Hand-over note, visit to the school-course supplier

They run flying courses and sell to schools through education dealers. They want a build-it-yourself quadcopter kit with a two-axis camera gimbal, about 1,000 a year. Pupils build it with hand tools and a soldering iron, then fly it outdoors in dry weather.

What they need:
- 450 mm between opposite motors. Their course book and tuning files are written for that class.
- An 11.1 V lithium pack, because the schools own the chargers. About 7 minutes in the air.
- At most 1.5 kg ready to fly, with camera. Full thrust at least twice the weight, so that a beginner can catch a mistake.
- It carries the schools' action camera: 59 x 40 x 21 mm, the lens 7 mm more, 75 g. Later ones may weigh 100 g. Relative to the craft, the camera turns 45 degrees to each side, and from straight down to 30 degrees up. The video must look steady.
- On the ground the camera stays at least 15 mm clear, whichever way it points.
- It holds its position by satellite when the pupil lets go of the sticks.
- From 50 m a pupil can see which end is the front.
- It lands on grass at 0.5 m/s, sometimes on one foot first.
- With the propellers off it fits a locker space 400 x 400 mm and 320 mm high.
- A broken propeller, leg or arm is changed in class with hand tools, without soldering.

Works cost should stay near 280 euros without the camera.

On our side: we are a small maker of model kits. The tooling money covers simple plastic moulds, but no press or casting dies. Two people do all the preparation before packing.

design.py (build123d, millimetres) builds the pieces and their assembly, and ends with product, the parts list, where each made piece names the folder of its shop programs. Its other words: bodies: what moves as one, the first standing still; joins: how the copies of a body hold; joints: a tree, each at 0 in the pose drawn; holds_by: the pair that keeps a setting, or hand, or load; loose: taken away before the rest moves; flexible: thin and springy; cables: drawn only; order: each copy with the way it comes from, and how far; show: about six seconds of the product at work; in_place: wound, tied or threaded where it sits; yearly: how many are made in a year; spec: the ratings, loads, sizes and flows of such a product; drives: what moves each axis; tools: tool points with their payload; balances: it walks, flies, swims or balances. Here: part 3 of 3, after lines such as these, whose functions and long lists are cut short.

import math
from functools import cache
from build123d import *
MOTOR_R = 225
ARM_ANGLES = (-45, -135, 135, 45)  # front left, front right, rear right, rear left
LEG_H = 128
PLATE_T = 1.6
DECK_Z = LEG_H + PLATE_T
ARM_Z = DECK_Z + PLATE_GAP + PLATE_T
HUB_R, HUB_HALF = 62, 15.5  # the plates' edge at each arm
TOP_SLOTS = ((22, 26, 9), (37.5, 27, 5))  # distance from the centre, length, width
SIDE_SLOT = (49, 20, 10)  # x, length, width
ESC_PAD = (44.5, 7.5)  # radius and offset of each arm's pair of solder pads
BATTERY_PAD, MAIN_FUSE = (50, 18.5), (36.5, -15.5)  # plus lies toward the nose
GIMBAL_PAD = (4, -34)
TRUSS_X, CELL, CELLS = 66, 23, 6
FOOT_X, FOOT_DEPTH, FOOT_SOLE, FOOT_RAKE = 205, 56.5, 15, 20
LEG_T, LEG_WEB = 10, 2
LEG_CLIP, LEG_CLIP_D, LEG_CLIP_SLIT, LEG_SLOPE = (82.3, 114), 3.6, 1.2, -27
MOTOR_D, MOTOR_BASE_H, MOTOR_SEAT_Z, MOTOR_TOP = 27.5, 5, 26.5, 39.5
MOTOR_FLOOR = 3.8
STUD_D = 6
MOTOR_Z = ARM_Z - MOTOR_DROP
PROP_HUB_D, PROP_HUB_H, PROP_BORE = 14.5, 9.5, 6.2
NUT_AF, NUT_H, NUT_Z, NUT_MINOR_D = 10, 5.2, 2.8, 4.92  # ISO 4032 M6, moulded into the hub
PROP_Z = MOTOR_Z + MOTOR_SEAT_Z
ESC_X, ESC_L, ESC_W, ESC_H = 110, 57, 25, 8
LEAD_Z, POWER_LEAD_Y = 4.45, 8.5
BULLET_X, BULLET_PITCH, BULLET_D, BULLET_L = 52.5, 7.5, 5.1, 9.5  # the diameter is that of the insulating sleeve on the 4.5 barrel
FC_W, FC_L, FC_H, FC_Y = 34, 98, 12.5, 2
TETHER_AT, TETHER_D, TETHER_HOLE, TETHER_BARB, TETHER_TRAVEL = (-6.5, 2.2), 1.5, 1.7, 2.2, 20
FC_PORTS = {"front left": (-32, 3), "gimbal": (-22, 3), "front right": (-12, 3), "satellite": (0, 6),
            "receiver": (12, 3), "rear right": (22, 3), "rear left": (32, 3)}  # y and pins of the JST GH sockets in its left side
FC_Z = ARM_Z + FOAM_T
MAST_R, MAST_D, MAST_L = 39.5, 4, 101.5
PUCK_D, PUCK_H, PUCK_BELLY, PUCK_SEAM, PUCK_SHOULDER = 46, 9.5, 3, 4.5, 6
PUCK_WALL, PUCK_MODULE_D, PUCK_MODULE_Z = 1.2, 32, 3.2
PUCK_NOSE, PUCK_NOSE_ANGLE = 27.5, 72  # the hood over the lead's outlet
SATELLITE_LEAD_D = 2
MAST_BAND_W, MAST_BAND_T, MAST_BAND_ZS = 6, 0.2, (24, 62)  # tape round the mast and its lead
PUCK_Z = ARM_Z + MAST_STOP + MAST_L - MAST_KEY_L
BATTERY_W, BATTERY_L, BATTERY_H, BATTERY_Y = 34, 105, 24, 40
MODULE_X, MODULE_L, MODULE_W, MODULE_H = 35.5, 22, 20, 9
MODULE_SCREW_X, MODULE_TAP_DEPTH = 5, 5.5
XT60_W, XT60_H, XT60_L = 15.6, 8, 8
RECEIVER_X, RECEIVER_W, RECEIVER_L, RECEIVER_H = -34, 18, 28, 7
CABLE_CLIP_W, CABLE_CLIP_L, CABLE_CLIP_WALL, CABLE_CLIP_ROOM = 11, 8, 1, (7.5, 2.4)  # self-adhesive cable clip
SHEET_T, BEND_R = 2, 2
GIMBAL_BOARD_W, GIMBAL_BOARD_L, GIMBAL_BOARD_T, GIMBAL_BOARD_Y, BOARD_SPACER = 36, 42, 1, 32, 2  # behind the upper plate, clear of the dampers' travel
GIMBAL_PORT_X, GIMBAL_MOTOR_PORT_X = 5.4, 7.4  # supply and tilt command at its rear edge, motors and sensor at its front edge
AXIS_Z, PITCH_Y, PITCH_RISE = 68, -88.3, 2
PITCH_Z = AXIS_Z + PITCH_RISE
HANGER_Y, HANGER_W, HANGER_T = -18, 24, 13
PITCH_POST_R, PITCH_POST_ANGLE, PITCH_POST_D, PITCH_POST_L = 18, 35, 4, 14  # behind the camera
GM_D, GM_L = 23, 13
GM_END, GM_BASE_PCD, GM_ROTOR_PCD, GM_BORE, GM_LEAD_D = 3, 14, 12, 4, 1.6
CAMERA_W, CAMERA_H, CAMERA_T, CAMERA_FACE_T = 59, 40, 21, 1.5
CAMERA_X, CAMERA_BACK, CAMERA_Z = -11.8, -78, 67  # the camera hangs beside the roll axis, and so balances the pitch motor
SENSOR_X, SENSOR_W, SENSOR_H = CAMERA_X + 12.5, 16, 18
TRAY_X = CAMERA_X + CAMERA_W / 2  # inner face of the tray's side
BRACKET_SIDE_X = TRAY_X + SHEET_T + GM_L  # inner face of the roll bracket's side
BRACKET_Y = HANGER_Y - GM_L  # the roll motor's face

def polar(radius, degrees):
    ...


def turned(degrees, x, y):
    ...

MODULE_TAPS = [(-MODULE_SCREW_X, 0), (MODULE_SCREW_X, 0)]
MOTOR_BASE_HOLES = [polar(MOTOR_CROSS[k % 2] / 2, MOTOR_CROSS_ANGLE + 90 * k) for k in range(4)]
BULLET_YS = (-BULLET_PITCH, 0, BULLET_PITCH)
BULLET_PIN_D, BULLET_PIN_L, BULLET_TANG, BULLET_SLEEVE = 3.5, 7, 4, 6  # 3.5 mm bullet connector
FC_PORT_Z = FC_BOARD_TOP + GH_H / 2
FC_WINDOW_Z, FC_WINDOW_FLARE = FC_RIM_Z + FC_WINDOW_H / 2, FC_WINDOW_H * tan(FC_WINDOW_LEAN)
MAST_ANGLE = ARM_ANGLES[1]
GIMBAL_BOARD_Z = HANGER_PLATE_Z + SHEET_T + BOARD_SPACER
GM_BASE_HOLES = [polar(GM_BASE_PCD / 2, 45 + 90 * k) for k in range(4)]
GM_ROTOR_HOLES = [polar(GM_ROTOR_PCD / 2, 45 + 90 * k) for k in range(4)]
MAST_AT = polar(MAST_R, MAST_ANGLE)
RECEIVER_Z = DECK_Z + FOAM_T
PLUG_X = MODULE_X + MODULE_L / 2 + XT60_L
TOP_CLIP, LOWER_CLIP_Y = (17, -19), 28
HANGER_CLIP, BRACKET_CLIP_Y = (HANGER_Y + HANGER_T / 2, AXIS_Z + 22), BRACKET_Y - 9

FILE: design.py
# ---------------------------------------------------------------- wiring

def lead(d, finish, *points, body="frame"):
    """A cable through points, some with the way that it runs there; a body's name among them moves the following points to that body."""
    through = []
    for point in points:
        if isinstance(point, str):
            body = point
        else:
            through.append([body, [round(v, 2) for v in point[:3]], *point[3:]])
    places = [Vector(*entry[1]) for entry in through]
    for k, entry in enumerate(through):
        before, after = places[k] - places[max(k - 1, 0)], places[min(k + 1, len(places) - 1)] - places[k]
        way = Vector(entry[2]) if entry[2:] else sum((step.normalized() for step in (before, after) if step.length), Vector())
        entry[2:] = [[round(v, 3) for v in way.normalized()]]
    return {"d": d, "finish": finish, "through": through}


def on_arm(angle, *points):
    return [(*turned(angle, x, y), ARM_Z + z) for x, y, z in points]


PORT_Z = FC_Z + FC_PORT_Z
IN_CLIP = CABLE_CLIP_WALL + CABLE_CLIP_ROOM[1] / 2  # from the face that a clip sticks on to the middle of its leads
UNDER_TOP, UNDER_LOWER = ARM_Z - PLATE_T - IN_CLIP, LEG_H - IN_CLIP
GIMBAL_BOARD_TOP = GIMBAL_BOARD_Z + GIMBAL_BOARD_T
UP, DOWN, FRONT, REAR, LEFT, RIGHT = [0, 0, 1], [0, 0, -1], [0, -1, 0], [0, 1, 0], [1, 0, 0], [-1, 0, 0]
RED, BLACK, GREY = "red silicone", "black silicone", "dark grey PVC"


def into_port(name):
    return [(FC_W / 2, FC_Y + FC_PORTS[name][0], PORT_Z, RIGHT)]


def across_to_port(name, lane, rise):
    """Through both clips under the top plate, ahead of the battery's nose; aft beside the battery, up through the plate's left slot at y = rise, and into the controller."""
    (clip, middle), x, port_y = TOP_CLIP, TOP_SLOTS[0][0] + 3.2, FC_Y + FC_PORTS[name][0]
    y, low, end = middle + lane, UNDER_TOP + lane - 3.7, clip + CABLE_CLIP_L / 2
    aft = [(x + 1.5 - lane / 2, y + 7, low, REAR), (x + 0.5, rise - 8, low, REAR)] if rise > y + 20 else [(x + 1, y + 4, low + 0.5)]
    return [(-end, y, UNDER_TOP, LEFT), (end - 1, y, UNDER_TOP, LEFT), *aft, (x, rise, ARM_Z - 0.5), (x - 1.2, (rise + 2 * port_y) / 3, PORT_Z - 1.8), *into_port(name)]


def arm_leads(angle):
    node, plug_z = TRUSS_X + 1.5 * CELL, DECK_Z + BULLET_L + BULLET_SLEEVE - ARM_Z
    leads = []
    for side, finish in ((1, RED), (-1, BLACK)):
        way = [(*ESC_PAD, plug_z), (45.2, 7.1, plug_z + 3.3), (50.5, 4.8, -15.2), (61, 4, -13.5), (70, 5, -10.5), (node - 16, 7.6, -9.6), (node - 8, POWER_LEAD_Y, -9.2),
               (node - 2, POWER_LEAD_Y, -4.8), (node + 2, POWER_LEAD_Y, 1), (ESC_X - 1, POWER_LEAD_Y, LEAD_Z), (ESC_X + 5, POWER_LEAD_Y, LEAD_Z)]
        leads.append(lead(2.4, finish, *on_arm(angle, *[(x, side * y, z) for x, y, z in way])))
    for y, finish in zip(BULLET_YS, (RED, "yellow silicone", BLACK)):
        start, near = ESC_X + BULLET_X + BULLET_L + BULLET_SLEEVE, y * 1.8 / BULLET_PITCH
        leads.append(lead(1.7, finish, *on_arm(angle, (start, y, LEAD_Z), (start + 5, y, LEAD_Z - 0.3), (FOOT_X - 4, near * 1.3, 1.5), (MOTOR_R - 15, near, 1.1), (MOTOR_R - 9, near, 1.3))))
    return leads


def signal_from_esc(angle):
    """Down through a large window of the truss, which passes its plug."""
    node = TRUSS_X + 1.5 * CELL
    return on_arm(angle, (ESC_X + 4, 0, LEAD_Z - 0.4), (ESC_X - 1, 0, LEAD_Z - 0.2), (node + 3.5, 2.4, 3), (node + 0.6, 4.6, -1.5), (node - 1, 4.8, -6.5), (node - 6, 3.4, -9.8), (node - 16, 1, -9.8), (HUB_R + 4, 0, -9))


def up_own_window(angle, name):
    side = math.copysign(1, angle)
    return [*on_arm(angle, (56, 0, -7.5), (50, 0, -2), (45, side * 1.2, 4.5)), *into_port(name)]


def satellite_lead():
    """Laid into the puck's seam before the dome is glued on; outside the mast, and down through the top plate's right slot, which passes its plug."""
    beside, seam, slot = (MAST_D + SATELLITE_LEAD_D) / 2, PUCK_Z + PUCK_SEAM, -TOP_SLOTS[0][0]
    out, (low, high) = [*polar(1, PUCK_NOSE_ANGLE), 0], MAST_BAND_ZS
    way = ((PUCK_MODULE_D / 2, seam, out), (PUCK_NOSE - 1, seam, out), (PUCK_NOSE + 6, seam - 7, DOWN), (PUCK_NOSE - 1, seam - 14), (12, seam - 17), (beside, ARM_Z + high + MAST_BAND_W + 2, DOWN),
           (beside, ARM_Z + low - 1, DOWN), (10, ARM_Z + 10))
    down = [(MAST_AT[0] + r * out[0], MAST_AT[1] + r * out[1], *rest) for r, *rest in way]
    return lead(SATELLITE_LEAD_D, BLACK, *down, (slot - 0.5, -7, ARM_Z + 4), (slot - 2, -3, UNDER_TOP + 1), (slot - 6, -6, UNDER_TOP - 5), (slot - 6, TOP_CLIP[1] + 6, UNDER_TOP - 3.5),
                *across_to_port("satellite", 0.9, -3))


def aerial():
    """Down through the side slot and the rear right leg's clip, so that its tip hangs in the open, under all copper."""
    back, side, (clip_x, clip_z) = RECEIVER_L / 2, LEG_T / 2 + 0.8, LEG_CLIP
    across = [*turned(REAR_RIGHT, 0, -1), 0]
    on_leg = ((58, side + 9, clip_z + 3), (clip_x - 7, side + 5, clip_z + 1), (clip_x, side - 1.5, clip_z, across), (clip_x, 1.5 - side, clip_z, across), (clip_x + 6, -side - 3, clip_z - 3), (104, -side - 0.5, 96), (124, -side, 72))
    return lead(1, GREY, (RECEIVER_X - 5, back, RECEIVER_Z + 3, REAR), (RECEIVER_X - 10, back + 5, RECEIVER_Z + 3), (-SIDE_SLOT[0], back, RECEIVER_Z + 3), (-SIDE_SLOT[0] - 1, 7, DECK_Z), (-SIDE_SLOT[0] - 2, 10, LEG_H - 7),
                *[(*turned(REAR_RIGHT, x, y), *rest) for x, y, *rest in on_leg])


def aft_to_gimbal(lane, x):
    """From the lower plate's front slot aft through its clip, and in a free loop into the gimbal board's rear edge at x."""
    edge, z = GIMBAL_BOARD_Y + GIMBAL_BOARD_L / 2, GIMBAL_BOARD_TOP + 2
    loop = ((lane + x) / 2, edge + 10, (UNDER_LOWER + z) / 2 - 0.3)
    return [(lane, -16, UNDER_LOWER, REAR), (lane, edge + 4, UNDER_LOWER, REAR), loop, (x, edge + 4, z, FRONT), (x, edge - 0.5, z)]


def down_the_hanger(port, lane):
    """From the socket at x = port, round the damper plate's waist, and down through the clip on the hanger's left flank."""
    edge, z, x, (y, clip_z) = GIMBAL_BOARD_Y - GIMBAL_BOARD_L / 2, GIMBAL_BOARD_TOP + 1.5, HANGER_W / 2 + IN_CLIP, HANGER_CLIP
    turn = edge - 7.5 + lane * 0.8
    across = [(port + 6, turn, z + 0.3, LEFT), (x - 6, turn, z, LEFT)] if port < x - 12 else [(x - 3, turn + 1, z - 0.8)]
    return [(port, edge + 0.5, z, FRONT), *across, (x, turn - 1, z - 7.5), (x, y + lane, clip_z + 5, DOWN), (x, y + lane, clip_z - 4, DOWN)]


def roll_loop(lane):
    """A bight behind the hanger's clip, slack for the whole roll, and forward through the clip on the roll bracket's side."""
    (y, _), x, z = HANGER_CLIP, BRACKET_SIDE_X + SHEET_T + IN_CLIP, AXIS_Z + lane
    return [(HANGER_W / 2 + 4, y + 8, z + 6), (HANGER_W / 2 + 11, y + 14, z + 2, LEFT), "roll", (x, BRACKET_Y + 1, z, FRONT), (x, BRACKET_CLIP_Y - 4, z, FRONT)]


def battery_lead(side, finish):
    back, z, wide = BATTERY_Y + BATTERY_L / 2, DECK_Z + MODULE_H / 2, 4 * (side < 0)
    return lead(3.4, finish, (BATTERY_W / 2, back - 7 + wide, z + 10), (30, back - 7.5 + wide, z + 9), (51 + wide / 2, 70 + wide, z + 6), (70 + wide, 48 + wide / 2, z + 4),
                (81 + wide, 20 - wide, z + 1), (PLUG_X + XT60_L, side * 3.6, z, RIGHT))


def module_lead(side, finish):
    top = DECK_Z + MODULE_H
    return lead(3.4, finish, (MODULE_X - 6, side * 3, top, UP), (MODULE_X + 4, side * 10.5, top + 10), (MODULE_X + 13.5, side * 17, top + 1), (BATTERY_PAD[0] + 2, side * BATTERY_PAD[1], DECK_Z + 1.7))


FRONT_LEFT, FRONT_RIGHT, REAR_RIGHT, REAR_LEFT = ARM_ANGLES
OUTSIDE_BRACKET, INSIDE_BRACKET = BRACKET_SIDE_X + SHEET_T + 1.5, BRACKET_SIDE_X - GM_END / 2

# Rails and their leads
#   11.1 V, 50 A at full throttle: battery, 14 AWG, XT60 (the only isolator), power module, lower plate with its 60 A fuse
#   11.1 V, 12 A (15 A peak) each: lower plate, 20 A fuse, two 18 AWG leads on bullets of opposite sexes, speed controller (20 A), three bullet leads, motor
#   11.1 V, 1.4 A: lower plate, 2 A fuse, 24 AWG in a JST PH plug, gimbal board, whose two bridges (2.5 A peak) drive the roll and the pitch motor by three-wire leads, 0.8 A peak
#   5 V, 0.6 A: power module, six-wire lead with the voltage and current signals, flight controller, and from there receiver and satellite module
#   the camera runs on its own battery
# Protection: a flight pack has no cut-off of its own. The flight controller measures it, sounds the buzzer and lands; the pilot stops the rotors by radio.
#   A speed controller cuts a motor that stalls
# The pack is charged off the craft; its balance lead and the small plugs at the leads' ends are not drawn
# Signals
#   each speed controller: throttle and ground from its own socket of the flight controller; it senses the rotor by back-EMF
#   satellite module and compass: serial and I2C, six wires along the mast.  Radio receiver: serial, three wires
#   gimbal board: tilt command from the flight controller.  Inertial sensor on the tray: I2C and 3.3 V, a flat lead with a slack loop at each axis
cables = [
    battery_lead(1, RED), battery_lead(-1, BLACK), module_lead(-1, RED), module_lead(1, BLACK),
    *[one for angle in ARM_ANGLES for one in arm_leads(angle)],
    lead(1.5, GREY, *signal_from_esc(FRONT_LEFT), *up_own_window(FRONT_LEFT, "front left")),
    lead(1.5, GREY, *signal_from_esc(REAR_LEFT), *up_own_window(REAR_LEFT, "rear left")),
    lead(1.5, GREY, *signal_from_esc(FRONT_RIGHT), *on_arm(FRONT_RIGHT, (50, 0, -10), (35, -4.5, -8.5)), *across_to_port("front right", 2.7, -8)),
    lead(1.5, GREY, *signal_from_esc(REAR_RIGHT), *on_arm(REAR_RIGHT, (50, 1.5, -11)), (-31.5, 14, UNDER_TOP - 4), (-32, -12, UNDER_TOP - 5), (-27, TOP_CLIP[1] - 0.5, UNDER_TOP - 4), *across_to_port("rear right", -2.7, 9)),
    satellite_lead(), aerial(),
    lead(1.5, GREY, (RECEIVER_X + 3, -RECEIVER_L / 2, RECEIVER_Z + 4, FRONT), (RECEIVER_X + 4, TOP_CLIP[1] - 0.9, RECEIVER_Z + 11, UP), (-27, TOP_CLIP[1] - 0.9, UNDER_TOP - 6.5, UP),
         *across_to_port("receiver", -0.9, 4)),
    lead(2.2, GREY, (MODULE_X - 7, MODULE_W / 2, DECK_Z + 5), (MODULE_X - 7, MODULE_W / 2 + 5, DECK_Z + 6.5), *on_arm(REAR_LEFT, (37, -2, -22), (39, 0, -8), (41, 1, 0)), (24, 42, ARM_Z + 6.5), (18, FC_Y + FC_L / 2 + 5, ARM_Z + 7),
         (8, FC_Y + FC_L / 2 + 9, PORT_Z), (0, FC_Y + FC_L / 2, PORT_Z, FRONT)),
    lead(1.5, GREY, (FC_W / 2, FC_Y + FC_PORTS["gimbal"][0], PORT_Z, LEFT), (FC_W / 2 + 8, FC_Y + FC_PORTS["gimbal"][0] - 3, PORT_Z - 2), *on_arm(FRONT_LEFT, (41.5, 1.8, 0.5), (41.5, 0, -8), (38, -7, -21)),
         (14, -42, DECK_Z + 6), (12.5, -43, LEG_H + 0.5), (7, -34, UNDER_LOWER - 0.5), *aft_to_gimbal(2.4, -GIMBAL_PORT_X)),
    *[lead(1.3, finish, (side * GIMBAL_PAD[0], GIMBAL_PAD[1], DECK_Z + 0.7), (side * 6, -41, DECK_Z + 3.5), (side * 9, -46, LEG_H + 0.5), (side * 8, -41, UNDER_LOWER - 2.5),
           *aft_to_gimbal(side * 0.8 - 0.8, GIMBAL_PORT_X + side)) for side, finish in ((1, RED), (-1, BLACK))],
    lead(1.3, GREY, *down_the_hanger(GIMBAL_MOTOR_PORT_X, -2), (HANGER_W / 2 + 5.5, HANGER_Y, AXIS_Z + 6, DOWN), (GM_D / 2, HANGER_Y - GM_END / 2, AXIS_Z, RIGHT),
         (GM_D / 2 - 3, HANGER_Y - GM_END / 2, AXIS_Z)),
    lead(1.3, GREY, *down_the_hanger(-GIMBAL_MOTOR_PORT_X, 0), *roll_loop(-1.5), (OUTSIDE_BRACKET, PITCH_Y + 36, AXIS_Z - 6), (BRACKET_SIDE_X + 1, PITCH_Y + 28, AXIS_Z - 11.5), (INSIDE_BRACKET, PITCH_Y + 21, AXIS_Z - 5),
         (INSIDE_BRACKET, PITCH_Y + GM_D / 2 + 1.5, PITCH_Z), (INSIDE_BRACKET, PITCH_Y + GM_D / 2 - 3, PITCH_Z)),
    lead(0.8, BLACK, *down_the_hanger(0, 2), *roll_loop(1.5), (OUTSIDE_BRACKET, PITCH_Y + 38, AXIS_Z + 9), (BRACKET_SIDE_X - 1, PITCH_Y + 34, PITCH_Z + 14), (TRAY_X + 2, PITCH_Y + 30, PITCH_Z + 14, RIGHT),
         "pitch", (TRAY_X - 7, CAMERA_BACK + SHEET_T + 1.5, PITCH_Z, RIGHT), (SENSOR_X + SENSOR_W / 2, CAMERA_BACK + SHEET_T + 1.1, PITCH_Z, RIGHT)),
]


# ---------------------------------------------------------------- product

def copies(name, first, last=None):
    return [f"{name}-{k}" for k in range(first, (last or first) + 1)]


def put(names, way=None, travel=30):
    return {"put": names, "from": way, "travel": travel} if way else {"put": names}


def tapped(d, pitch, places, z0, z1):
    return [{"male": False, "d": d, "pitch": pitch, "from": [x, y, z0], "to": [x, y, z1]} for x, y in places]


ROTOR_NAMES = ("front left rotor", "front right rotor", "rear right rotor", "rear left rotor")
ARM_COPIES = ("Front arm-1", "Front arm-2", "Rear arm-1", "Rear arm-2")
CAPS = ("Motor cap with left-hand stud-1", "Motor cap with right-hand stud-1", "Motor cap with left-hand stud-2", "Motor cap with right-hand stud-2")
PROPELLERS = ("Clockwise propeller-1", "Anticlockwise propeller-1", "Clockwise propeller-2", "Anticlockwise propeller-2")
NUTS = ("Left-hand nut-1", "Right-hand nut-1", "Left-hand nut-2", "Right-hand nut-2")
DAMPER_COPIES = copies("Firm damper ball", 1, 2) + copies("Damper ball", 1, 2)
CAMERA_PARTS = ["Camera body-1", "Camera face-1", "Camera display-1", "Lens barrel-1", "Lens glass-1"]
MOTOR = "brushless outrunner motor 2212, 920 KV, 15 A, shaft M6, sensorless"
GIMBAL_MOTOR = "brushless gimbal motor 1806, 12 V, 16 ohm, hollow shaft, 23 x 13"
ACTION_CAMERA = "action camera 59 x 40 x 21 with its own battery"
# The studs and nuts of the clockwise rotors have left-hand threads, so that drag tightens every propeller; both hands are listed alike
STUD_THREAD = [{"male": True, "d": STUD_D, "pitch": 1, "from": [0, 0, MOTOR_SEAT_Z], "to": [0, 0, MOTOR_TOP]}]


def motor_part(material, finish, grams, **more):
    return {"bought": MOTOR, "material": material, "finish": finish, "grams": grams, **more}


def bell(n):
    return [f"Motor shaft-{n}", f"Motor clip-{n}", f"Motor can-{n}", f"Motor magnets-{n}", CAPS[n - 1]]


def gimbal_stator_side(axis):
    return [f"{axis} motor base-1", f"{axis} motor stator-1", *copies(f"{axis} motor bearing", 1, 2)]


def gimbal_rotor_side(axis):
    return [f"{axis} motor rotor-1", f"{axis} motor magnets-1"]


def gimbal_motor(axis):
    return gimbal_stator_side(axis) + gimbal_rotor_side(axis)


def gimbal_motor_parts(axis, finish):
    return {f"{axis} motor base": {"bought": GIMBAL_MOTOR, "material": "aluminium", "finish": finish, "grams": 4, "threads": tapped(2, 0.4, GM_BASE_HOLES, 0, GM_END)},
            f"{axis} motor stator": {"bought": GIMBAL_MOTOR, "material": "copper on electrical steel", "finish": "copper", "grams": 7.5},
            f"{axis} motor bearing": {"bought": GIMBAL_MOTOR, "material": "bearing steel", "finish": "steel", "grams": 0.4},
            f"{axis} motor magnets": {"bought": GIMBAL_MOTOR, "material": "neodymium", "finish": "nickel", "grams": 2.5},
            f"{axis} motor rotor": {"bought": GIMBAL_MOTOR, "material": "aluminium and steel", "finish": finish, "grams": 8, "threads": tapped(2, 0.4, GM_ROTOR_HOLES, GM_L, GM_L - GM_END)}}


def top_inserts(n):
    return copies("Insert", 2 * n - 1, 2 * n) + copies("Insert", 2 * n + 7, 2 * n + 8)


def post_inserts(n):
    return copies("Insert", 2 * n + 15, 2 * n + 16)


def arm_joins(n):
    arm, spreader, board = ARM_COPIES[n - 1], f"Heat spreader-{n}", f"Speed controller board-{n}"
    return [*[[insert, arm, "press"] for insert in top_inserts(n) + post_inserts(n)],  # knurled, and melted in with a hot tip
            *[[tape, other, "glue"] for tape in copies("Speed controller tape", 2 * n - 1, 2 * n) for other in (arm, spreader)],
            [f"Thermal pad-{n}", spreader, "glue"], [f"Thermal pad-{n}", board, "glue"], [f"Speed controller cover-{n}", spreader, "glue"],
            [f"Insert-{n + 24}", f"Landing leg-{n}", "press"],
            *[[f"Bullet socket-{k}", *to] for k in range(3 * n - 2, 3 * n + 1) for to in ((board, "solder"), (f"Speed controller cover-{n}", "glue"))],
            *[[f"Bullet plug-{k}", f"Bullet socket-{k}", "press"] for k in range(3 * n - 2, 3 * n + 1)],  # sprung contacts that pull apart by hand
            [PROPELLERS[n - 1], NUTS[n - 1], "overmould"],
            *[[part, "Lower plate-1", "solder"] for part in (f"Arm fuse-{n}", f"Power socket-{n}", f"Power plug-{n + 4}")],
            *[[f"Power plug-{k}", f"Power socket-{k}", "press"] for k in (n, n + 4)]]


def arm_steps(n):
    outward = [*polar(1, ARM_ANGLES[n - 1]), 0]
    return [
        {"group": f"speed controller {n}", "steps": [
            put([f"Speed controller board-{n}"]), put(copies("Bullet socket", 3 * n - 2, 3 * n), UP), put([f"Thermal pad-{n}"], DOWN), put([f"Heat spreader-{n}"], DOWN),
            put([f"Speed controller cover-{n}"], UP), put(copies("Speed controller tape", 2 * n - 1, 2 * n), DOWN)]},
        {"group": f"arm {n}", "steps": [
            put([ARM_COPIES[n - 1]]), put(top_inserts(n), UP), put(post_inserts(n), DOWN),
            put([f"Motor base-{n}", f"Motor stator-{n}", f"Motor windings-{n}", *copies("Motor bearing", 2 * n - 1, 2 * n), *bell(n)], UP),
            put(copies("Motor screw", 4 * n - 3, 4 * n), DOWN, 65), put([f"@speed controller {n}"], UP), put(copies("Bullet plug", 3 * n - 2, 3 * n), outward, 12)]},
        {"group": f"leg {n}", "steps": [put([f"Landing leg-{n}"]), put([f"Insert-{n + 24}"], UP)]},
        {"group": f"propeller {n}", "steps": [put([NUTS[n - 1]]), put([PROPELLERS[n - 1]], UP)]}]  # the propeller is moulded round its nut


def frame_steps(n):
    """A leg is fixed by its keys and its inner screw. The arm's power leads are plugged in while it is held just above its seat; it then stands on its pegs, and is screwed down at once."""
    return [put([f"@leg {n}"], DOWN), put([f"Inner leg screw-{n}"], UP), put([f"Power plug-{n}", f"Power socket-{n + 4}"], UP), put([f"@arm {n}"], UP),
            put(copies("Leg washer", 2 * n - 1, 2 * n), DOWN), put(copies("Leg screw", 2 * n - 1, 2 * n), DOWN)]


product = {
    "name": "Educational quadcopter drone kit, 450 mm, with camera gimbal",
    "yearly": 1000,
    # Every machine screw is bought with a dry nylon locking patch, since liquid thread lock would crack the ABS cases; the standards' names don't say so
    "pieces": {
        "Lower plate": {"folder": "lower_plate", "material": "FR4", "finish": "black"},
        "Top plate": {"folder": "top_plate", "material": "FR4", "finish": "black"},
        "Front arm": {"folder": "arm", "material": "PA6-GF30", "finish": "#b0282a plastic"},
        "Rear arm": {"folder": "arm", "material": "PA6-GF30", "finish": "white plastic"},
        "Landing leg": {"folder": "landing_leg", "material": "PA6", "finish": "white plastic"},
        "Insert": {"bought": "INSERT M2.5x4"},
        "Top plate screw": {"bought": "ISO7380 M2.5x6", "finish": "blackened steel"},
        "Leg washer": {"bought": "ISO7089 M2.5", "finish": "blackened steel"},
        "Leg screw": {"bought": "ISO7380 M2.5x8", "finish": "blackened steel"},
        "Inner leg screw": {"bought": "ISO7380 M2.5x6", "finish": "blackened steel"},
        "Motor base": motor_part("aluminium", "#b5a326 anodised", 5.8, threads=tapped(3, 0.5, MOTOR_BASE_HOLES, 0, MOTOR_FLOOR)),
        "Motor stator": motor_part("electrical steel", "steel", 15.5),
        "Motor windings": motor_part("copper", "copper", 8),
        "Motor bearing": motor_part("bearing steel", "steel", 0.8),
        "Motor shaft": motor_part("hardened steel", "steel", 1.6),
        "Motor clip": motor_part("spring steel", "blackened steel", 0.1),
        "Motor can": motor_part("steel", "black paint", 8.5),
        "Motor magnets": motor_part("neodymium", "nickel", 7.5),
        "Motor cap with left-hand stud": motor_part("aluminium", "#b5a326 anodised", 3.9, threads=STUD_THREAD),
        "Motor cap with right-hand stud": motor_part("aluminium", "#b5a326 anodised", 3.9, threads=STUD_THREAD),
        "Motor screw": {"bought": "ISO4762 M3x8", "finish": "blackened steel"},
        "Clockwise propeller": {"folder": "propeller_clockwise", "material": "PA6-GF30", "finish": "#3c3836 plastic"},
        "Anticlockwise propeller": {"folder": "propeller_anticlockwise", "material": "PA6-GF30", "finish": "#3c3836 plastic"},
        "Left-hand nut": {"bought": "hexagon nut M6 left-hand, as ISO 4032", "material": "steel", "finish": "zinc steel", "grams": 2.4, "threads": tapped(STUD_D, 1, [(0, 0)], 0, NUT_H)},
        "Right-hand nut": {"bought": "ISO4032 M6"},
        "Speed controller tape": {"folder": "speed_controller_tape", "material": "foam", "finish": "grey foam"},
        "Heat spreader": {"folder": "heat_spreader", "material": "aluminium 5052-H32", "finish": "aluminium"},
        "Thermal pad": {"folder": "thermal_pad", "material": "silicone", "finish": "grey silicone"},
        "Speed controller board": {"folder": "speed_controller_board", "material": "FR4", "finish": "green"},
        "Speed controller cover": {"folder": "speed_controller_cover", "material": "PC-ABS V0", "finish": "white plastic"},
        "Bullet socket": {"bought": "bullet connector 3.5 mm, socket with solder tang and insulating sleeve, 30 A", "material": "brass", "finish": "white plastic", "grams": 0.9},
        "Bullet plug": {"bought": "bullet connector 3.5 mm, sprung plug with sleeve, 30 A", "material": "brass", "finish": "black plastic", "grams": 0.8},
        "Controller tape": {"folder": "controller_tape", "material": "foam", "finish": "black foam"},
        "Controller base": {"folder": "controller_base", "material": "ABS", "finish": "#1c1c78 plastic"},
        "Flight controller board": {"folder": "flight_controller_board", "material": "FR4", "finish": "green"},
        "Controller lid": {"folder": "controller_lid", "material": "ABS", "finish": "#1c1c78 plastic"},
        "Port cover": {"folder": "port_cover", "material": "silicone", "finish": "#b9a996 silicone"},
        "Case screw": {"bought": "TAPPING 2.2x8"},
        "Mast foot": {"folder": "mast_foot", "material": "aluminium 6061-T6", "finish": "black anodised"},
        "Mast foot screw": {"bought": "ISO7380 M2.5x8", "finish": "blackened steel"},
        "Mast set screw": {"bought": "ISO4026 M2.5x3", "finish": "blackened steel"},
        "Mast": {"folder": "mast", "material": "phenolic laminate", "finish": "dark grey plastic"},
        "Mast band": {"bought": "PVC insulating tape 6 wide", "material": "PVC", "finish": "dark grey plastic", "grams": 0.03, "flexible": True},
        "Mast seat": {"folder": "mast_seat", "material": "aluminium 6061-T6", "finish": "dark grey anodised"},
        "Puck tape": {"folder": "puck_tape", "material": "foam", "finish": "grey foam"},
        "Puck base": {"folder": "puck_base", "material": "ASA", "finish": "white plastic"},
        "Satellite module": {"bought": "GNSS receiver module with patch antenna and compass, 5 V 50 mA, round 32 with a flat", "material": "FR4 and ceramic", "finish": "green", "grams": 8},
        "Puck dome": {"folder": "puck_dome", "material": "ASA", "finish": "white plastic"},
        "Battery": {"bought": "lithium polymer battery 3S 11.1 V 2.2 Ah 45C with balance lead, 105 x 34 x 24", "material": "pouch cells", "finish": "#1d2f30 plastic", "grams": 190},
        "Battery mat": {"folder": "battery_mat", "material": "rubber CR", "finish": "black rubber"},
        "Battery strap": {"bought": "hook-and-loop strap 20 x 200", "material": "fabric", "finish": "black fabric", "grams": 3},
        "Battery fork": {"folder": "battery_fork", "material": "rubber CR", "finish": "black rubber"},
        "Cable clip": {"bought": "self-adhesive cable clip 11 x 8, nylon", "material": "PA6", "finish": "black plastic", "grams": 0.2},
        "Unit tape": {"folder": "unit_tape", "material": "foam", "finish": "black foam"},
        "Power module": {"bought": "power module with XT60 socket, 60 A current sensor and 5 V 3 A converter, two M2.5 threads in its case", "material": "FR4 in a nylon case", "finish": "#9aa0b4 plastic", "grams": 17,
                         "threads": tapped(2.5, 0.45, MODULE_TAPS, 0, MODULE_TAP_DEPTH)},
        "Module screw": {"bought": "ISO7380 M2.5x6", "finish": "blackened steel"},
        "Battery plug": {"bought": "XT60 plug, 60 A", "material": "PA6", "finish": "yellow plastic", "grams": 4},
        "Arm fuse": {"bought": "surface-mount fuse 20 A, 10 x 3 x 3", "material": "ceramic", "finish": "white plastic", "grams": 0.3},
        "Power socket": {"bought": "bullet connector 3.5 mm, socket with solder cup and insulating sleeve, 30 A", "material": "brass", "finish": "white plastic", "grams": 0.8},
        "Power plug": {"bought": "bullet connector 3.5 mm, sprung plug with sleeve, 30 A", "material": "brass", "finish": "black plastic", "grams": 0.8},
        "Radio receiver": {"bought": "radio receiver 2.4 GHz, 8 channels, serial output, 5 V 40 mA", "material": "ABS", "finish": "black plastic", "grams": 7},
        "Gimbal mount screw": {"bought": "ISO7380 M2.5x6", "finish": "blackened steel"},
        "Gimbal mount standoff": {"bought": "STANDOFF M2.5x10", "finish": "blackened steel"},  # its head, clinched flush into the plate's underside, is not drawn
        "Upper damper plate": {"folder": "upper_damper_plate", "material": "aluminium 5052-H32", "finish": "dark grey anodised"},
        "Firm damper ball": {"bought": "gimbal damper ball 14, 60 Shore A, 2 N/mm, for 8.5 holes in 2 mm plates", "material": "rubber", "finish": "black rubber", "grams": 0.9},
        "Damper ball": {"bought": "gimbal damper ball 14, 30 Shore A, 0.65 N/mm, for 8.5 holes in 2 mm plates", "material": "rubber", "finish": "dark grey rubber", "grams": 0.9},
        "Safety pin": {"bought": "anti-drop pin for gimbal dampers 3 x 19, head 11, nylon", "material": "PA6", "finish": "black plastic", "grams": 0.3},
        "Safety washer": {"bought": "push-on washer 11 x 1 for a 3 mm anti-drop pin, nylon", "material": "PA6", "finish": "black plastic", "grams": 0.1, "flexible": True},
        "Lower damper plate": {"folder": "lower_damper_plate", "material": "aluminium 5052-H32", "finish": "dark grey anodised"},
        "Board spacer": {"bought": "round spacer M2 x 2, bore 2.2, outside 4, nylon", "material": "PA6", "finish": "white plastic", "grams": 0.03},
        "Gimbal board": {"folder": "gimbal_board", "material": "FR4", "finish": "black"},
        "Board screw": {"bought": "ISO7045 M2x5"},
        "Gimbal hanger": {"folder": "gimbal_hanger", "material": "aluminium 6061-T6", "finish": "dark grey anodised"},
        "Hanger screw": {"bought": "ISO7380 M2.5x6", "finish": "blackened steel"},
        "Roll stop pin": {"bought": "ISO2338 3x14", "finish": "blackened steel"},
        "Hanger cap": {"folder": "hanger_cap", "material": "aluminium 6061-T6", "finish": "aluminium"},
        "Cap O-ring": {"bought": "ORING 18x1"},
        **gimbal_motor_parts("Roll", "dark grey anodised"),
        **gimbal_motor_parts("Pitch", "aluminium"),
        "Gimbal motor screw": {"bought": "ISO7045 M2x5"},
        "Roll bracket": {"folder": "roll_bracket", "material": "aluminium 5052-H32", "finish": "dark grey anodised"},
        "Trim screw": {"bought": "ISO4762 M2x5", "finish": "blackened steel"},
        "Rotor screw": {"bought": "ISO10642 M2x4"},
        "Camera tray": {"folder": "camera_tray", "material": "aluminium 5052-H32", "finish": "black anodised"},
        "Pitch stop post": {"bought": "round threaded spacer M2 x 14, outside 4, aluminium", "material": "aluminium", "finish": "black anodised", "grams": 0.4,
                            "threads": tapped(2, 0.4, [(0, 0)], 0, PITCH_POST_L)},
        "Post screw": {"bought": "ISO7045 M2x5"},
        "Sensor tape": {"folder": "sensor_tape", "material": "foam", "finish": "grey foam"},
        "Inertial sensor": {"bought": "inertial sensor module (gyroscope and accelerometer, I2C), 3.3 V, 16 x 18", "material": "FR4", "finish": "blue", "grams": 1},
        "Camera clamp": {"folder": "camera_clamp", "material": "aluminium 6061-T6", "finish": "dark grey anodised"},
        "Clamp pad": {"folder": "clamp_pad", "material": "foam", "finish": "black foam"},
        "Clamp screw": {"bought": "ISO7380 M2.5x6", "finish": "blackened steel"},
        "Camera body": {"bought": ACTION_CAMERA, "material": "PC", "finish": "#4a4c4a plastic", "grams": 64},
        "Camera face": {"bought": ACTION_CAMERA, "material": "PC", "finish": "#c9ccc8 paint", "grams": 4},
        "Camera display": {"bought": ACTION_CAMERA, "material": "glass", "finish": "#bdd6ac plastic", "grams": 0.5},
        "Lens barrel": {"bought": ACTION_CAMERA, "material": "PC", "finish": "black plastic", "grams": 5},
        "Lens glass": {"bought": ACTION_CAMERA, "material": "glass", "finish": "chrome", "grams": 1.5},
    },
    "bodies": {
        "frame": ["Lower plate-1"],
        "port cover": ["Port cover-1"],
        **{name: [*bell(n), PROPELLERS[n - 1], NUTS[n - 1]] for n, name in enumerate(ROTOR_NAMES, 1)},
        "roll": [*gimbal_rotor_side("Roll"), "Roll bracket-1", "Cable clip-5", "Pitch stop post-1", "Post screw-1", *copies("Trim screw", 1, 4), *gimbal_stator_side("Pitch"), *copies("Gimbal motor screw", 5, 8)],
        "pitch": [*gimbal_rotor_side("Pitch"), "Camera tray-1", *copies("Rotor screw", 1, 4), "Sensor tape-1", "Inertial sensor-1",
                  "Camera clamp-1", "Clamp pad-1", *copies("Clamp screw", 1, 2), *CAMERA_PARTS],
    },
    "joins": [
        *[join for n in range(1, 5) for join in arm_joins(n)],
        *[[tape, other, "glue"] for tape in copies("Controller tape", 1, 2) for other in ("Top plate-1", "Controller base-1")],
        ["Mast-1", "Mast seat-1", "glue"], ["Puck tape-1", "Mast seat-1", "glue"], ["Puck tape-1", "Puck base-1", "glue"],
        *[[band, "Mast-1", "tie"] for band in copies("Mast band", 1, 2)], ["Satellite module-1", "Puck base-1", "glue"], ["Puck dome-1", "Puck base-1", "glue"],
        ["Battery mat-1", "Lower plate-1", "glue"], ["Battery strap-1", "Battery-1", "tie"], ["Battery strap-1", "Lower plate-1", "tie"],  # drawn tight, and closed by hook and loop
        ["Battery fork-1", "Lower plate-1", "glue"], ["Unit tape-1", "Lower plate-1", "glue"], ["Unit tape-1", "Radio receiver-1", "glue"],
        *[[clip, seat, "glue"] for clip, seat in zip(copies("Cable clip", 1, 5), ("Top plate-1", "Top plate-1", "Lower plate-1", "Gimbal hanger-1", "Roll bracket-1"))],
        ["Battery plug-1", "Power module-1", "press"],
        *[[standoff, "Upper damper plate-1", "press"] for standoff in copies("Gimbal mount standoff", 1, 4)],
        ["Safety pin-1", "Firm damper ball-1", "press"], ["Safety pin-2", "Firm damper ball-2", "press"], ["Safety washer-1", "Safety pin-1", "snap"], ["Safety washer-2", "Safety pin-2", "snap"],
        *[[damper, plate, "snap"] for damper in DAMPER_COPIES for plate in ("Upper damper plate-1", "Lower damper plate-1")],
        ["Camera face-1", "Camera body-1", "glue"], ["Camera display-1", "Camera face-1", "glue"], ["Lens barrel-1", "Camera face-1", "glue"], ["Lens glass-1", "Lens barrel-1", "glue"],
        ["Roll stop pin-1", "Gimbal hanger-1", "press"], ["Cap O-ring-1", "Hanger cap-1", "snap"], ["Cap O-ring-1", "Gimbal hanger-1", "press"],
        ["Clamp pad-1", "Camera clamp-1", "glue"], ["Sensor tape-1", "Camera tray-1", "glue"], ["Sensor tape-1", "Inertial sensor-1", "glue"],
    ],
    "joints": [
        *[{"name": name, "type": "hinge", "on": "frame", "moves": name, "at": [*polar(MOTOR_R, angle), MOTOR_Z], "axis": UP} for name, angle in zip(ROTOR_NAMES, ARM_ANGLES)],
        {"name": "gimbal roll", "type": "hinge", "on": "frame", "moves": "roll", "at": [0, BRACKET_Y, AXIS_Z], "axis": FRONT, "range": [-45, 45]},
        {"name": "gimbal pitch", "type": "hinge", "on": "roll", "moves": "pitch", "at": [TRAY_X + SHEET_T, PITCH_Y, PITCH_Z], "axis": LEFT, "range": [-30, 90]},
        {"name": "port cover", "type": "slide", "on": "frame", "moves": "port cover", "at": [0, FC_Y - FC_L / 2, FC_Z + FC_WINDOW_Z], "axis": FRONT, "range": [0, TETHER_TRAVEL], "loose": True,
         "holds_by": ["Port cover-1", "Controller lid-1"]},
    ],
    "drives": [
        *[{"joint": name, "by": [f"Motor stator-{n}", f"Motor magnets-{n}"], "rated": 0.12, "peak": 0.15, "speed": 48000} for n, name in enumerate(ROTOR_NAMES, 1)],
        *[{"joint": f"gimbal {axis.lower()}", "by": [f"{axis} motor stator-1", f"{axis} motor magnets-1"], "rated": 0.02, "peak": 0.03, "speed": 180} for axis in ("Roll", "Pitch")],
    ],
    "tools": [{"on": "Camera body-1", "at": [CAMERA_X, CAMERA_BACK - CAMERA_T / 2, CAMERA_Z], "payload_kg": 0.1}],  # the gimbal's load is the camera; this is the margin for a heavier one
    "balances": True,
    "cables": cables,
    # The leads have no steps. A speed controller's bare ends go through its cover before they are soldered; every plug passes its window or slot, and its lead is slipped into the clips
    "order": [
        *[step for n in range(1, 5) for step in arm_steps(n)],
        {"group": "clamp", "steps": [put(["Camera clamp-1"]), put(["Clamp pad-1"], REAR)]},
        {"group": "cap", "steps": [put(["Hanger cap-1"]), put(["Cap O-ring-1"], FRONT)]},
        {"group": "damped plate", "steps": [put(["Lower damper plate-1"]), put(DAMPER_COPIES, UP), put(copies("Safety pin", 1, 2), DOWN)]},
        {"group": "mounting plate", "steps": [put(["Upper damper plate-1"]), put(copies("Gimbal mount standoff", 1, 4), DOWN)]},
        {"group": "hanger", "steps": [put(["Gimbal hanger-1"]), put(["Roll stop pin-1"], FRONT), put(["Cable clip-4"], LEFT)]},
        {"group": "roll link", "steps": [
            put(["Roll bracket-1"]), put(["Cable clip-5"], LEFT), put(["Pitch stop post-1"], RIGHT), put(["Post screw-1"], LEFT), put(gimbal_motor("Roll"), REAR), put(copies("Trim screw", 1, 4), FRONT)]},
        {"group": "gimbal", "steps": [
            put(["Camera tray-1"]), put(gimbal_motor("Pitch"), LEFT), put(copies("Rotor screw", 1, 4), RIGHT, 70),
            put(["Sensor tape-1"], REAR), put(["Inertial sensor-1"], REAR), put(CAMERA_PARTS, FRONT), put(["@clamp"], FRONT), put(copies("Clamp screw", 1, 2), REAR),
            put(["@roll link"], LEFT, 70), put(copies("Gimbal motor screw", 5, 8), LEFT), put(["@hanger"], REAR), put(copies("Gimbal motor screw", 1, 4), REAR), put(["@cap"], REAR),
            put(["@damped plate"], UP), put(copies("Hanger screw", 1, 3), UP),
            put(copies("Board spacer", 1, 4), UP), put(["Gimbal board-1"], UP), put(copies("Board screw", 1, 4), UP),
            put(["@mounting plate"], UP), put(copies("Safety washer", 1, 2), UP)]},
        {"group": "flight controller", "steps": [
            put(["Controller lid-1"]), put(["Flight controller board-1"], DOWN), put(["Controller base-1"], DOWN), put(copies("Case screw", 1, 4), DOWN), put(["Port cover-1"], FRONT),
            put(copies("Controller tape", 1, 2), DOWN)]},
        {"group": "puck", "steps": [
            put(["Puck base-1"]), put(["Satellite module-1"], UP), put(["Puck dome-1"], UP), put(["Puck tape-1"], DOWN), put(["Mast seat-1"], DOWN), put(["Mast-1"], DOWN)]},
        {"group": "top plate", "steps": [put(["Top plate-1"]), put(copies("Cable clip", 1, 2), DOWN)]},
        put(["Lower plate-1"]), put(["Cable clip-3"], DOWN), put(["Power module-1"], UP), put(copies("Module screw", 1, 2), DOWN),
        put([*copies("Arm fuse", 1, 4), *copies("Power socket", 1, 4), *copies("Power plug", 5, 8)], UP),
        put(["Battery mat-1", "Battery fork-1", "Unit tape-1"], UP), put(["Radio receiver-1"], UP),
        *[step for n in range(1, 5) for step in frame_steps(n)],
        put(["@gimbal"], DOWN), put(copies("Gimbal mount screw", 1, 4), UP),
        put(["@top plate"], UP), put(copies("Top plate screw", 1, 14), UP), put(["Mast foot-1"], UP), put(copies("Mast foot screw", 1, 2), UP),
        put(["@flight controller"], UP), put(["@puck"], UP), put(["Mast set screw-1"], [*polar(1, MAST_ANGLE), 0], 8),
        *[{"put": [band], "in_place": "wound"} for band in copies("Mast band", 1, 2)],
        put(["Battery-1"], REAR, 125), {"put": ["Battery strap-1"], "in_place": "threaded"}, put(["Battery plug-1"], LEFT),
        *[put([f"@propeller {n}"], UP) for n in range(1, 5)],  # spun onto their studs by hand
    ],
    "show": [
        {"move": {**{name: turns * sense for name, sense in zip(ROTOR_NAMES, (-1, 1, -1, 1))}, "gimbal roll": roll, "gimbal pitch": pitch}, "seconds": seconds, "steady": True}
        for turns, roll, pitch, seconds in ((360, 0, 0, 1), (1260, 30, 0, 1), (2520, -30, 20, 1.4), (3780, 0, 90, 1.4), (4860, 0, -25, 1.2), (5400, 0, 0, 0.8))
    ],
    "spec": {"grams": 1300, "volts": 11.1, "watts": 175, "run_hours": 0.12, "rpm": 8000, "use": "outdoor",
             "loads": [{"on": propeller, "newtons": 8.5, "way": UP, "at": [*polar(MOTOR_R, angle), PROP_Z + PROP_HUB_H / 2]} for propeller, angle in zip(PROPELLERS, ARM_ANGLES)]},
}
